**Product**
A small hand-operated quarter-turn ball valve that shuts off a 1/4 inch line.

**Who needs it and why**
- Fitters and machine builders who isolate branches of process water, heating water and compressed air.
- They work in crowded cabinets and need to see at a glance whether a line is open.
- Drinking-water approval is not required.

**Connections**
- G1/4 female thread to ISO 228-1 at both ends.
- Accepts male fittings with studs up to 12 mm long, sealed by a gasket on the end face or by sealant on the thread.
- Each end can be held with a standard open spanner.
- The two pipes carry the valve.

**Performance**
- 25 bar working pressure, shut off in either flow direction; 37.5 bar shell test.
- Straight passage, at least 9 mm clear.
- -20 to 80 °C, with no adjustment in service.
- Nothing may be blown out by pressure, even with the handle removed.

**Operation**
- 90° of travel, within 3°; clockwise closes.
- Handle along the pipe means open, across it means shut. It stays where it is left.
- At most 40 N of hand force.
- Survives a 100 N push at the handle's end, in the turning direction, against either end of travel.
- At least 10 mm of finger room between the handle and a fitting 22 mm across its corners.

**Size and mass**
- At most 50 mm from end face to end face.
- At most 30 mm above the pipe's axis.
- Handle reaches at most 75 mm from its turning axis.
- At most 120 g.

**Business**
- 200,000 a year.
- Factory cost below €2.50.

**Design reasoning**

**What the line and the hand ask for**

I measure from the ball's centre: x along the pipe, z up the stem. Three loads matter. Pressure pushes on the shut ball, on the joint and on the stem. The hand turns the valve, and I allow 2 N m for that. The hand also leans on the end stops with 100 N.

At 40 N, 2 N m needs a hand at least 50 mm from the stem. I expect it at about 55 mm, where the force is 36 N. A handle of 64 mm gives that and stays inside 75 mm.

**Getting a ball inside a 1/4 inch valve**

I take a 10 mm bore, for some margin over 9 mm. The ball has to seal on solid sphere when it is turned across the line. With an 18 mm ball, the bore's rounded lip then starts 52° from the pipe's axis and the seat's contact ends at 46°. On a 16 mm ball the lip would start at 47° and the same seat would reach 54°, so at two sides most of the seat's width would hang over the bore. So the ball is 18 mm.

An 18 mm ball cannot enter through a G1/4 port, so the housing must open elsewhere. A bolted joint puts bolts outside a 20 mm opening and makes a flange over 30 mm across, with more mass and more pieces. I choose a body and an end cap joined by an M20 x 1 thread. Its core of 18.9 mm just passes the ball.

At 37.5 bar the cap is pushed off with 3.75 × 314 = 1,180 N. Three and a half full turns give about 106 mm² in shear, so 11 MPa. Anaerobic resin seals and locks the thread, which saves a ring and its groove.

The length adds up from the middle: 8.2 mm to the back of the seat, 0.8 mm of metal, and a port 12.5 mm deep. That is 21.5 mm a side, 43 mm in all. The port has 11 mm of thread running into a relief, so a 12 mm stud clears the floor by 0.5 mm. The port's mouth is only 13.5 mm wide, which leaves a flat gasket face out to 18.4 mm.

**Sealing on a ball that floats**

A ball on its own bearings would spare the seats, but it costs two bearings and a lower pivot. On a 12 mm sealing circle, 25 bar pushes with 2.5 × 113 = 283 N. The PTFE seat carries this on a ring from 11 to 12.9 mm, 36 mm², so about 8 MPa. I take a floating ball, but PTFE creeps, more so at 80 °C, and the squeeze adds load. The seats must be proved hot at 25 bar, or change to filled PTFE.

The stem's tang stands in a slot in the top of the ball. The slot lies along the pipe when the valve is shut, so the ball can slide on to the downstream seat without bending the stem. This works in both flow directions.

At low pressure the seats need some squeeze. Each is made slightly too thick, too tightly dished and 0.08 mm too large for its pocket, which adds up to 0.14 mm along the pipe. With ball, seats and pockets held to 0.02 mm each way, it stays between 0.07 and 0.21 mm. The cap's flange bottoms on the body, so machined depths set the squeeze and not the fitter's torque.

**A stem that goes in from below**

The stem has a 9.3 mm shoulder under a 7.4 mm neck bore. Pressure pushes it up with 2.5 × 43 = 108 N on to a PTFE thrust washer, and it cannot leave even with the nut off. It therefore has to be fitted from inside, through the cap's 18.9 mm opening. I want it to go in upright, without tilting, so I make it 18.2 mm long.

That also settles the stem seal. Packing of 3 mm under a 5 mm gland nut would take 8 mm, where the neck has 6.1 mm. The stem would grow to about 20 mm and no longer go in upright, and a gland wants retightening. Two O-rings, 5.5 x 1, sit in 5.8 mm grooves. The 0.8 mm gap to the bore squeezes them by 18 to 20%. One is FKM and one NBR, so heat, cold or a fluid that harms one rubber need not harm both.

**Handle and stops**

A straight lever at the hub's height would leave about 5 mm over a fitting 22 mm across corners. I crank it up by 7.5 mm. The underside of the grip is then 23.5 mm above the pipe's axis, 12.5 mm clear of the fitting, and its top is at 27.0 mm.

Half of the collar on the neck stands up as a rim, and the lever's own edges strike its two ends. This needs no extra piece and no bent tab. The lever travels 91°. With the nut tight, the tang's play takes 0.5° at each end, so the ball turns 90°.

A 100 N push at the tip is 6.4 N m. The stop face lies 5.1 mm along the lever, so it takes 1,250 N on 3.2 × 2.2 mm, about 180 MPa. The stem takes the balance of 1,150 N on one flat of 13 mm², about 90 MPa.

**Making 200,000 a year**

The cost aim decides how the housing is made. The body cut from solid needs a block of 32 × 24 × 31 mm, about 200 g of brass, most of it chips. Body and cap are therefore hot forged in CW617N, then turned and threaded; the body's neck is bored and milled. Forging asks for draft, round corners and stock on the faces that fit. Each seat pocket is cut in the same chucking as its joint face, because the squeeze depends on the distance between them.

Ball and stem are turned from C360 bar, which cuts quickly. The ball is slotted, polished and chrome plated; the stem is milled and nickel plated. Seats and thrust washer are turned from PTFE tube. The lever is S355 strip, 2.28 mm thick, pierced, cranked and cut off in one progressive die, then zinc plated. The grip is TPE moulded over it. O-rings and the M6 nylon-insert nut are bought.

**Putting it together**

1. Press one seat into the body.
2. Put washer and greased O-rings on the stem. Pass it in with its tang along the pipe, then up through the neck.
3. Slide the ball on to the tang and turn both open.
4. Press the other seat into the cap, put resin on the thread and screw the cap home.
5. Fit the lever with its grip, and tighten the nut to 2 N m.
6. Test the shell half open and each seat shut.

**Check against the brief**

- Ports: met but for wide gaskets. G1/4, a 12 mm stud goes home, flat face for gaskets up to 18.4 mm across, eight 19 mm flats at each end.
- Passage: met, 10 mm.
- Length 43 mm of 50, height 27.0 mm of 30, reach 64.1 mm of 75: met.
- Mass: met by estimate, about 102 g of 120.
- Finger room: met, 12.5 mm where 10 is asked.
- Direction and indication: met. Travel: the ball turns 90° as drawn, or 88.5° if the nut works loose. The 3° is about 0.27 mm over both stops, so lever and rim need tolerances within that.
- Shell at 37.5 bar: about 20 MPa in the wall round the cap's thread and up to 60 MPa at the neck's hole, where forged brass yields at about 150 MPa, so met by calculation. Tightness at 25 bar is to be tested in both directions.
- Blow-out: met. The shoulder is 1.9 mm larger than the bore, and the cap is threaded and locked.
- Hand force: to be tested. I expect under 1 N m, and 2 N m would be 36 N.
- Staying put: to be tested. It relies on seat and O-ring friction.
- 100 N against a stop: to be tested. Hot-forged brass may take a shallow mark at 180 MPa, which is above its yield. The collar must widen, for longer stop faces, before that test.
- -20 to 80 °C: to be tested. No adjustment in service: not shown. There is nothing to adjust, so the squeeze must outlast creep and wear, over hot and cold cycles.
- Cost: not costed; pieces and work must be priced before release. The forgings, floating ball, resin joint and stamped lever serve it.

Some weak spots stay open. Pressed straight down at 55 mm, the lever starts to bend at about 60 N. If the ball seizes, a 100 N push will crush the stem's flats; a stem of stronger metal has to be worked out. The seats have no springs to take up wear, and resin alone seals the cap, so the valve is replaced and not repaired. Gaskets must fit within 18.4 mm; a G1/4 bonded seal is 20.6 mm across, so the buyer must be asked whether larger end faces are needed. The grip's mould has no support pins, so its 0.6 mm wall may come out uneven.

design.py (build123d, millimetres) builds the pieces and their assembly, and ends with product, the parts list, where each made piece names the folder of its shop programs. Its other words: bodies: what moves as one, the first standing still; joins: how the copies of a body hold; joints: a tree, each at 0 in the pose drawn; holds_by: the pair that keeps a setting, or hand, or load; stops: copies that meet at the end of a range; order: each copy with the way it comes from, and how far; show: about six seconds of the product at work; stands: false if it is held, hung or bolted down; mounted: what a wall, door or bench holds; yearly: how many are made in a year; spec: the ratings, loads, sizes and flows of such a product; turn: leaves its place by turning.

FILE: design.py
"""Two-piece brass ball valve, G1/4, PN25, drawn open. The pipe runs along x, the stem along z."""

from math import radians, sqrt, tan

from build123d import *


# Both ends: G1/4 female to ISO 228-1, in eight spanner flats with rounded corners
HALF_LENGTH = 21.5
PORT_D, PORT_PITCH, PORT_CORE = 13.157, 1.337, 11.8
MOUTH_D = 13.5
PORT_THREAD, PORT_DEPTH = 11, 12.5  # the thread runs out into a relief, so a 12 mm ISO 1179 stud goes home
FLATS, CORNER_R, FACE_D = 19, 2.5, 18.4

# Ball and seats
BALL_D, BORE, LIP_R = 18, 10, 0.3
SLOT_W, SLOT_Z = 3, 6.5
POCKET_D, SEAT_BORE = 15, 11  # the seat bears on the sphere only, outside the ball's round lip
SEAT_FRONT, SEAT_BACK = 6.2, 8.2  # faces from the ball's centre
SEAT_SQUEEZE, SEAT_PRESS = 0.045, 0.08  # at dish and back, and on the diameter: together 0.14 a seat along the pipe
SEAT_TOLERANCE = 0.02  # each way, on the ball, the seats and their pockets; the squeeze stays within 0.07 to 0.21

# Body
JOINT_X, BAND_X, BARREL_X, WAIST_X, FLATS_X = -10.5, -4.2, 5.3, 7.5, 13.2
BAND_D, BARREL_D, WAIST_D, FORGED_R = 24, 23, 18.8, 0.8
NECK_D, NECK_BLEND = 11.5, 1.8
COLLAR_D, COLLAR_Z, FLOOR_Z, RIM_Z = 16.5, 14.5, 16.4, 18.8
RIM_BORE, RIM_SHIFT = 11.8, 0.35  # set back from the stops, to keep their faces long
CHAMBER_D, CHAMBER_X, THREAD_X = 19, 4.8, -4
STEM_BORE, RECESS_D, RECESS_Z = 7.4, 9.4, 10.3
LEAD_IN, LEAD_ANGLE = 0.4, 30  # for the O-rings
EDGE, SEAM = 0.3, 0.5

# End cap
FLANGE_D, FLANGE_X, CONE_X, CAP_BLEND = 24.5, -11.4, -12.8, 1.2
CAP_THREAD, CAP_PITCH, SPIGOT_X = 20, 1, -4.9  # M20 x 1
RELIEF_D, RELIEF_W, THREAD_CHAMFER = 18.6, 1.5, 0.6

# Stem
STEM_TOP, CENTRE_D = 24.9, 1.6
STEM_D, STEM_THREAD, STEM_PITCH, STEM_FLATS = STEM_BORE - 0.05, 6, 1, 4
DRIVE_Z, UNDERCUT_D, UNDERCUT_W = 18.7, 4.6, 1.1  # the full diameter goes up into the lever; the thread begins above it
DRIVE_PLAY = 0.08  # in the lever's hole, and again in the ball's slot
TANG_W, TANG_Z = SLOT_W - DRIVE_PLAY, 6.7
SHOULDER_D, SHOULDER_Z, WASHER_T, WASHER_BORE = 9.3, 9.1, 0.5, STEM_BORE
STEM_EDGE = 0.15  # spares the O-rings on their way on
RING_BORE, RING_CORD = 5.5, 1
GROOVE_D, GROOVE_W, GROOVES_Z = 5.8, 1.5, (12, 14.2)

# Lever, grip and nut
LEVER_W, LEVER_T, LEVER_Z, LEVER_REACH, TIP_R = 9.6, 2.28, 16.6, 63.5, 4.2
CRANK_X, CRANK_RISE, CRANK_ANGLE, BEND_R = 9.5, 7.5, 42, 3.5
NOSE = 6
PILOT_D, PILOT_X = 3, 56  # the die's pilot hole
GRIP_X, GRIP_WALL, GRIP_R = 19.7, 0.6, 0.8
NUT_FLATS, NUT_HEX, NUT_H, NUT_CROWN, NUT_TURN = 10, 4.3, 6, 9.6, 35  # DIN 985 M6, tightened to 2 N m

AXIS_Z = FLANGE_D / 2
WASHER_Z = RECESS_Z - WASHER_T
NUT_Z = LEVER_Z + LEVER_T
ARM_X = CRANK_X + CRANK_RISE / tan(radians(CRANK_ANGLE))
ARM_Z = LEVER_Z + LEVER_T / 2 + CRANK_RISE
DISH_R = BALL_D / 2 - SEAT_SQUEEZE
SEAT_D, SEAT_T = POCKET_D + SEAT_PRESS, SEAT_BACK + SEAT_SQUEEZE - SEAT_FRONT
TRAVEL, OVERRUN = 90, 0.5  # the lever goes a little further each way, to take up the play


def about_x(*points):
    """Half section about the pipe's axis, from (x, diameter) pairs; the axis closes it."""
    return [(points[0][0], 0), *((x, d / 2) for x, d in points), (points[-1][0], 0)]


def about_z(*points):
    """Half section about the stem's axis, from (z, diameter) pairs; the axis closes it."""
    return [(r, z) for z, r in about_x(*points)]


def port(side):
    """Mouth, thread and relief of the port on that side, from its face inward."""
    steps = [(0, MOUTH_D), ((MOUTH_D - PORT_D) / 2, PORT_D), (PORT_THREAD, PORT_D),
             (PORT_THREAD, MOUTH_D), (PORT_DEPTH, MOUTH_D), (PORT_DEPTH, BORE)]
    return [(side * (HALF_LENGTH - depth), d) for depth, d in steps]


def end_chamfer(side):
    """Section of the ring that is turned off the corners of the flats."""
    x, r = side * HALF_LENGTH, FACE_D / 2
    return [(x, r), (x, r + 2), (x - side * 2, r + 2)]


def spanner_flats():
    with BuildSketch() as flats:
        RegularPolygon(FLATS / 2, 8, major_radius=False)
        fillet(flats.vertices(), CORNER_R)
    return flats.sketch


def body_outside(stock=0):
    """The body as the dies form it; stock lies on the two end faces and on the collar."""
    start, end, top = JOINT_X - stock, HALF_LENGTH + stock, RIM_Z + stock
    with BuildPart() as body:
        with BuildSketch() as barrel:
            Polygon(*about_x((start, BAND_D), (BAND_X, BAND_D), (BAND_X + FORGED_R, BARREL_D), (BARREL_X, BARREL_D),
                             (WAIST_X, WAIST_D), (FLATS_X, WAIST_D)), align=None)
            fillet(barrel.vertices().filter_by_position(Axis.X, BAND_X, WAIST_X), FORGED_R)
        revolve(axis=Axis.X)
        with BuildSketch(Plane.XZ) as neck:
            Polygon(*about_z((0, NECK_D), (COLLAR_Z - EDGE, NECK_D), (COLLAR_Z, COLLAR_D), (top, COLLAR_D)), align=None)
            fillet(neck.vertices().filter_by_position(Axis.Y, COLLAR_Z - EDGE, COLLAR_Z), FORGED_R / 2)
        revolve(axis=Axis.Z)
        fillet(body.edges().filter_by(GeomType.BSPLINE), NECK_BLEND)
        with BuildPart():
            with BuildSketch(Plane.YZ.offset(FLATS_X)):
                add(spanner_flats())
            extrude(amount=end - FLATS_X)
            with BuildSketch():
                Polygon(*about_x((FLATS_X, WAIST_D), (FLATS_X + 1, BARREL_D), (end, BARREL_D)), align=None)
            revolve(axis=Axis.X, mode=Mode.INTERSECT)
    return body.part


def make_body():
    lead = LEAD_IN * tan(radians(LEAD_ANGLE))
    with BuildPart() as body:
        add(body_outside())
        chamfer(body.edges().group_by(Axis.X)[0], SEAM)
        # Cap thread, ball chamber, seat pocket and port
        with BuildSketch():
            Polygon(*about_x((JOINT_X, CAP_THREAD + 2 * EDGE), (JOINT_X + EDGE, CAP_THREAD), (THREAD_X, CAP_THREAD),
                             (THREAD_X, CHAMBER_D), (CHAMBER_X, CHAMBER_D), (SEAT_FRONT + EDGE, POCKET_D),
                             (SEAT_BACK, POCKET_D), (SEAT_BACK, BORE), *port(1)[::-1]), align=None)
            Polygon(*end_chamfer(1), align=None)
        revolve(axis=Axis.X, mode=Mode.SUBTRACT)
        # Stem bore, with the recess for the stem's shoulder
        with BuildSketch(Plane.XZ):
            Polygon(*about_z((0, RECESS_D), (RECESS_Z, RECESS_D), (RECESS_Z, STEM_BORE + 2 * lead),
                             (RECESS_Z + LEAD_IN, STEM_BORE), (RIM_Z, STEM_BORE)), align=None)
        revolve(axis=Axis.Z, mode=Mode.SUBTRACT)
        # Room for the lever
        with BuildSketch(Plane.XY.offset(FLOOR_Z)):
            for angle in (OVERRUN, -TRAVEL / 2, -TRAVEL - OVERRUN):
                Rectangle(COLLAR_D, LEVER_W, rotation=angle, align=(Align.MIN, Align.CENTER))
            with Locations((-RIM_SHIFT, RIM_SHIFT)):
                Circle(RIM_BORE / 2)
        extrude(amount=RIM_Z - FLOOR_Z, mode=Mode.SUBTRACT)
    return body.part


def cap_outside(stock=0):
    """The cap's flats, cone and flange as the dies form them; stock lies on the end face, and round and behind the flange."""
    rim_d = FLANGE_D + 2 * stock
    rim_x = CONE_X + (FLANGE_X - CONE_X) * (rim_d - FACE_D) / (FLANGE_D - FACE_D)
    with BuildPart() as cap:
        with BuildSketch(Plane.YZ.offset(FLANGE_X)):
            add(spanner_flats())
        extrude(amount=-(HALF_LENGTH + stock + FLANGE_X))
        with BuildSketch():
            Polygon(*about_x((CONE_X, FACE_D), (rim_x, rim_d), (JOINT_X + stock, rim_d)), align=None)
        revolve(axis=Axis.X)
        fillet(cap.edges(Select.NEW).filter_by_position(Axis.X, CONE_X, FLANGE_X - EDGE), CAP_BLEND)
    return cap.part


def make_end_cap():
    relief = JOINT_X + RELIEF_W
    with BuildPart() as cap:
        add(cap_outside())
        chamfer(cap.edges().group_by(Axis.X)[-1], EDGE)
        # Threaded spigot
        with BuildSketch():
            Polygon(*about_x((JOINT_X, RELIEF_D), (relief, RELIEF_D), (relief, CAP_THREAD), (SPIGOT_X - THREAD_CHAMFER, CAP_THREAD),
                             (SPIGOT_X, CAP_THREAD - 2 * THREAD_CHAMFER)), align=None)
        revolve(axis=Axis.X)
        # Port and seat pocket
        with BuildSketch():
            Polygon(*about_x(*port(-1), (-SEAT_BACK, BORE), (-SEAT_BACK, POCKET_D), (SPIGOT_X - 1, POCKET_D),
                             (SPIGOT_X, POCKET_D + 2)), align=None)
            Polygon(*end_chamfer(-1), align=None)
        revolve(axis=Axis.X, mode=Mode.SUBTRACT)
    return cap.part


def make_ball():
    with BuildPart() as ball:
        with BuildSketch() as section:
            Circle(BALL_D / 2)
            with Locations((0, BORE / 2)):
                Rectangle(BALL_D, BALL_D, align=(Align.CENTER, Align.MIN), mode=Mode.INTERSECT)
            fillet(section.vertices().group_by(Axis.Y)[0], LIP_R)
        revolve(axis=Axis.X)
        # The slot lies along the pipe when shut, so that the ball floats on to the downstream seat
        with BuildSketch(Plane.XY.offset(SLOT_Z)):
            Rectangle(SLOT_W, BALL_D)
        extrude(amount=BALL_D / 2, mode=Mode.SUBTRACT)
    return ball.part


def make_seat():
    """At its free size, before the cap squeezes it; its origin is the ball's centre."""
    with BuildPart() as seat:
        with BuildSketch():
            with Locations((SEAT_FRONT, SEAT_BORE / 2)):
                Rectangle(SEAT_T, (SEAT_D - SEAT_BORE) / 2, align=Align.MIN)
            Circle(DISH_R, mode=Mode.SUBTRACT)
        revolve(axis=Axis.X)
    return seat.part


def make_stem():
    thread_z = DRIVE_Z + UNDERCUT_W
    with BuildPart() as stem:
        with BuildSketch(Plane.XZ):
            Polygon(*about_z((TANG_Z, SHOULDER_D), (WASHER_Z, SHOULDER_D), (WASHER_Z, STEM_D), (DRIVE_Z - STEM_EDGE, STEM_D),
                             (DRIVE_Z, STEM_D - 2 * STEM_EDGE), (DRIVE_Z, UNDERCUT_D), (thread_z, UNDERCUT_D), (thread_z, STEM_THREAD),
                             (STEM_TOP - THREAD_CHAMFER, STEM_THREAD), (STEM_TOP, STEM_THREAD - 2 * THREAD_CHAMFER)), align=None)
            with Locations(*[(GROOVE_D / 2, z) for z in GROOVES_Z]):
                Rectangle(STEM_D, GROOVE_W, align=(Align.MIN, Align.CENTER), mode=Mode.SUBTRACT)
            Polygon(*about_z((STEM_TOP - CENTRE_D / 2, 0), (STEM_TOP, CENTRE_D))[1:], align=None, mode=Mode.SUBTRACT)
        revolve(axis=Axis.Z)
        # Tang for the ball
        with BuildSketch(Plane.XY.offset(TANG_Z)):
            Circle(SHOULDER_D)
            Rectangle(TANG_W, 2 * SHOULDER_D, mode=Mode.SUBTRACT)
        extrude(amount=SHOULDER_Z - TANG_Z, mode=Mode.SUBTRACT)
        # Flats for the lever, which is clamped on the ledges at their foot
        with BuildSketch(Plane.XY.offset(LEVER_Z)):
            Circle(STEM_D)
            Rectangle(2 * STEM_D, STEM_FLATS, mode=Mode.SUBTRACT)
        extrude(amount=STEM_TOP - LEVER_Z, mode=Mode.SUBTRACT)
    return stem.part


def make_thrust_washer():
    with BuildPart() as washer:
        Cylinder(SHOULDER_D / 2, WASHER_T, align=(Align.CENTER, Align.CENTER, Align.MIN))
        Hole(WASHER_BORE / 2)
    return washer.part


def make_lever():
    hub_z = LEVER_Z + LEVER_T / 2
    with BuildPart() as lever:
        with BuildSketch(Plane.XZ):
            with BuildLine():
                FilletPolyline((-NOSE, hub_z), (CRANK_X, hub_z), (ARM_X, ARM_Z), (LEVER_REACH, ARM_Z), radius=BEND_R + LEVER_T / 2)
                offset(amount=LEVER_T / 2, side=Side.BOTH)
            make_face()
        extrude(amount=LEVER_W, both=True)
        with BuildSketch(Plane.XY.offset(LEVER_Z)) as plan:
            with Locations((LEVER_W / 2 - NOSE, 0)):
                Rectangle(LEVER_REACH + NOSE - LEVER_W / 2, LEVER_W, align=(Align.MIN, Align.CENTER))
                Circle(LEVER_W / 2)
            fillet(plan.vertices().group_by(Axis.X)[-1], TIP_R)
            with Locations((PILOT_X, 0)):
                Circle(PILOT_D / 2, mode=Mode.SUBTRACT)
        extrude(amount=CRANK_RISE + LEVER_T, mode=Mode.INTERSECT)
        with BuildSketch(Plane.XY.offset(LEVER_Z)):
            Circle((STEM_D + DRIVE_PLAY) / 2)
            Rectangle(LEVER_W, STEM_FLATS + DRIVE_PLAY, mode=Mode.INTERSECT)
        extrude(amount=LEVER_T, mode=Mode.SUBTRACT)
    return lever.part


def grip_outside():
    with BuildPart() as grip:
        with BuildSketch(Plane.XY.offset(ARM_Z)) as plan:
            with Locations((GRIP_X, 0)):
                Rectangle(LEVER_REACH + GRIP_WALL - GRIP_X, LEVER_W + 2 * GRIP_WALL, align=(Align.MIN, Align.CENTER))
            fillet(plan.vertices().group_by(Axis.X)[-1], TIP_R + GRIP_WALL)
        extrude(amount=LEVER_T / 2 + GRIP_WALL, both=True)
        fillet(grip.edges().filter_by(Plane.XY).filter_by_position(Axis.X, GRIP_X + 1, 2 * LEVER_REACH), GRIP_R)
    return grip.part


def make_grip():
    with BuildPart() as grip:
        add(grip_outside())
        add(make_lever(), mode=Mode.SUBTRACT)
    return grip.part


def make_o_ring():
    with BuildPart() as ring:
        Torus((RING_BORE + RING_CORD) / 2, RING_CORD / 2)
    return ring.part


def make_lever_nut():
    # Nut and nylon insert are drawn as one
    corners = NUT_FLATS * 2 / sqrt(3)
    with BuildPart() as nut:
        with BuildSketch():
            RegularPolygon(NUT_FLATS / 2, 6, major_radius=False)
        extrude(amount=NUT_H)
        with BuildSketch(Plane.XZ) as section:
            Polygon(*about_z((0, NUT_CROWN), (0.6, corners + 0.1), (NUT_HEX - 0.8, corners + 0.1), (NUT_HEX, NUT_CROWN), (NUT_H, NUT_CROWN)), align=None)
            fillet(section.vertices().group_by(Axis.Y)[-1].sort_by(Axis.X)[-1], 0.8)
        revolve(axis=Axis.Z, mode=Mode.INTERSECT)
        with Locations((0, 0, NUT_H)):
            CounterBoreHole(STEM_THREAD / 2, STEM_THREAD / 2 + 0.6, EDGE)
    return nut.part


if __name__ == "__main__":
    centre = Location((0, 0, AXIS_Z))
    seat, ring = make_seat(), make_o_ring()
    assembly = Compound(children=[
        centre * make_body(),  # Body-1
        centre * make_end_cap(),  # End cap-1
        centre * make_ball(),  # Ball-1
        centre * seat,  # Seat-1
        centre * Rot(0, 0, 180) * seat,  # Seat-2
        centre * make_stem(),  # Stem-1
        centre * Pos(0, 0, WASHER_Z) * make_thrust_washer(),  # Thrust washer-1
        centre * Pos(0, 0, GROOVES_Z[0]) * ring,  # Lower O-ring-1
        centre * Pos(0, 0, GROOVES_Z[1]) * ring,  # Upper O-ring-1
        centre * make_lever(),  # Lever-1
        centre * make_grip(),  # Grip-1
        centre * Pos(0, 0, NUT_Z) * Rot(0, 0, NUT_TURN) * make_lever_nut(),  # Lever nut-1
    ])


def thread(male, d, pitch, start, end, axis=(1, 0, 0)):
    return {"male": male, "d": d, "pitch": pitch, "from": [start * a for a in axis], "to": [end * a for a in axis]}


UP, CAP_SIDE, CENTRE = [0, 0, 1], [-1, 0, 0], [0, 0, AXIS_Z]
RING = f"ORING {RING_BORE}x{RING_CORD}"
STEM_DROP = (TANG_Z + STEM_TOP) / 2 + 0.1
ENDS = [-OVERRUN, TRAVEL + OVERRUN]
TO_SHUT = {"at": CENTRE, "axis": [0, 0, -1], "angle": TRAVEL}

product = {
    "name": "Brass ball valve G1/4 PN25",
    "yearly": 200000,
    "pieces": {
        "Body": {"folder": "body", "material": "brass CW617N", "finish": "brass",
                 "threads": [thread(False, CAP_THREAD, CAP_PITCH, JOINT_X, THREAD_X),
                             thread(False, PORT_D, PORT_PITCH, HALF_LENGTH, HALF_LENGTH - PORT_THREAD)]},
        "End cap": {"folder": "end_cap", "material": "brass CW617N", "finish": "brass",
                    "threads": [thread(True, CAP_THREAD, CAP_PITCH, SPIGOT_X, JOINT_X + RELIEF_W),
                                thread(False, PORT_D, PORT_PITCH, -HALF_LENGTH, PORT_THREAD - HALF_LENGTH)]},
        "Ball": {"folder": "ball", "material": "brass C360", "finish": "chrome"},
        "Seat": {"folder": "seat", "material": "PTFE", "finish": "white plastic"},
        "Stem": {"folder": "stem", "material": "brass C360", "finish": "nickel",
                 "threads": [thread(True, STEM_THREAD, STEM_PITCH, STEM_TOP, DRIVE_Z + UNDERCUT_W, UP)]},
        "Thrust washer": {"folder": "thrust_washer", "material": "PTFE", "finish": "white plastic"},
        # The strip is the cold-forming grade S355MC
        "Lever": {"folder": "lever", "material": "structural steel S355", "finish": "zinc steel"},
        "Grip": {"folder": "grip", "material": "TPE", "finish": "#d8302f plastic"},
        "Lower O-ring": {"bought": RING, "material": "rubber FKM", "finish": "green rubber"},
        "Upper O-ring": {"bought": RING, "material": "rubber NBR", "finish": "black rubber"},
        "Lever nut": {"bought": "DIN985 M6 nylon-insert lock nut", "material": "stainless steel 304", "finish": "#8c8b84 steel", "grams": 2.4,
                      "threads": [thread(False, STEM_THREAD, STEM_PITCH, 0, NUT_H - EDGE, UP)]},
    },
    # The ball also floats along its slot when shut, and washer and O-rings may slip on the stem
    "bodies": {"housing": ["Body-1", "End cap-1", "Seat-1", "Seat-2"],
               "spindle": ["Ball-1", "Stem-1", "Thrust washer-1", "Lower O-ring-1", "Upper O-ring-1", "Lever-1", "Grip-1", "Lever nut-1"]},
    "joins": [["Grip-1", "Lever-1", "overmould"], ["Seat-1", "Body-1", "press"], ["Seat-2", "End cap-1", "press"],
              ["End cap-1", "Body-1", "glue"]],  # anaerobic resin seals and locks the cap's thread
    # The squeezed seats hold the setting together with both O-rings; one pair is named
    "joints": [{"name": "valve", "type": "hinge", "on": "housing", "moves": "spindle", "at": CENTRE, "axis": [0, 0, -1],
                "range": ENDS, "holds_by": ["Lower O-ring-1", "Body-1"]}],
    "stops": [{"joint": "valve", "at": at, "between": ["Lever-1", "Body-1"]} for at in ENDS],
    "order": [
        {"put": ["Body-1"]},
        {"put": ["Seat-1"], "from": CAP_SIDE, "travel": 25},
        # The O-rings are stretched over the stem, and roll into their grooves
        {"group": "stem", "steps": [{"put": ["Stem-1"]},
                                    {"put": ["Thrust washer-1"], "from": UP, "travel": 20},
                                    {"put": ["Lower O-ring-1"], "from": UP, "travel": 20},
                                    {"put": ["Upper O-ring-1"], "from": UP, "travel": 20}]},
        # The stem goes in with its tang along the pipe
        {"put": ["@stem"], "turn": TO_SHUT, "path": [[0, 0, -STEM_DROP], [-25, 0, 0]]},
        # The ball slides on to the tang, and both are turned open together; each turn is listed alone
        {"put": ["Ball-1"], "turn": TO_SHUT, "from": CAP_SIDE, "travel": 25},
        {"group": "cap", "steps": [{"put": ["End cap-1"]}, {"put": ["Seat-2"], "from": [1, 0, 0], "travel": 10}]},
        {"put": ["@cap"], "from": CAP_SIDE, "travel": 15},
        # The grip is moulded in place on the lever, not slid on
        {"group": "handle", "steps": [{"put": ["Lever-1"]}, {"put": ["Grip-1"], "from": [1, 0, 0], "travel": 50}]},
        {"put": ["@handle"], "from": UP, "travel": 15},
        {"put": ["Lever nut-1"], "from": UP, "travel": 12},
    ],
    "show": [{"move": {"valve": TRAVEL}, "seconds": 2}, {"move": {"valve": TRAVEL}, "seconds": 1},
             {"move": {"valve": 0}, "seconds": 2}, {"move": {"valve": 0}, "seconds": 1}],
    "stands": False,
    "mounted": ["Body-1", "End cap-1"],  # the two pipes carry it
    "spec": {"mates": [["Body-1", "G1/4"], ["End cap-1", "G1/4"]],
             "loads": [{"in": "Body-1", "bar": 25}, {"in": "End cap-1", "bar": 25},
                       {"joint": "valve", "newton_metres": 2}, {"joint": "valve", "newtons": 100}],  # rated torque; a hand against the stops
             "flows": [{"of": "water", "bar": 25, "in": [2 - HALF_LENGTH, 0, AXIS_Z], "out": [HALF_LENGTH - 2, 0, AXIS_Z],
                        "open": {"valve": 0}, "shut": {"valve": TRAVEL}, "bore": BORE}]},
}
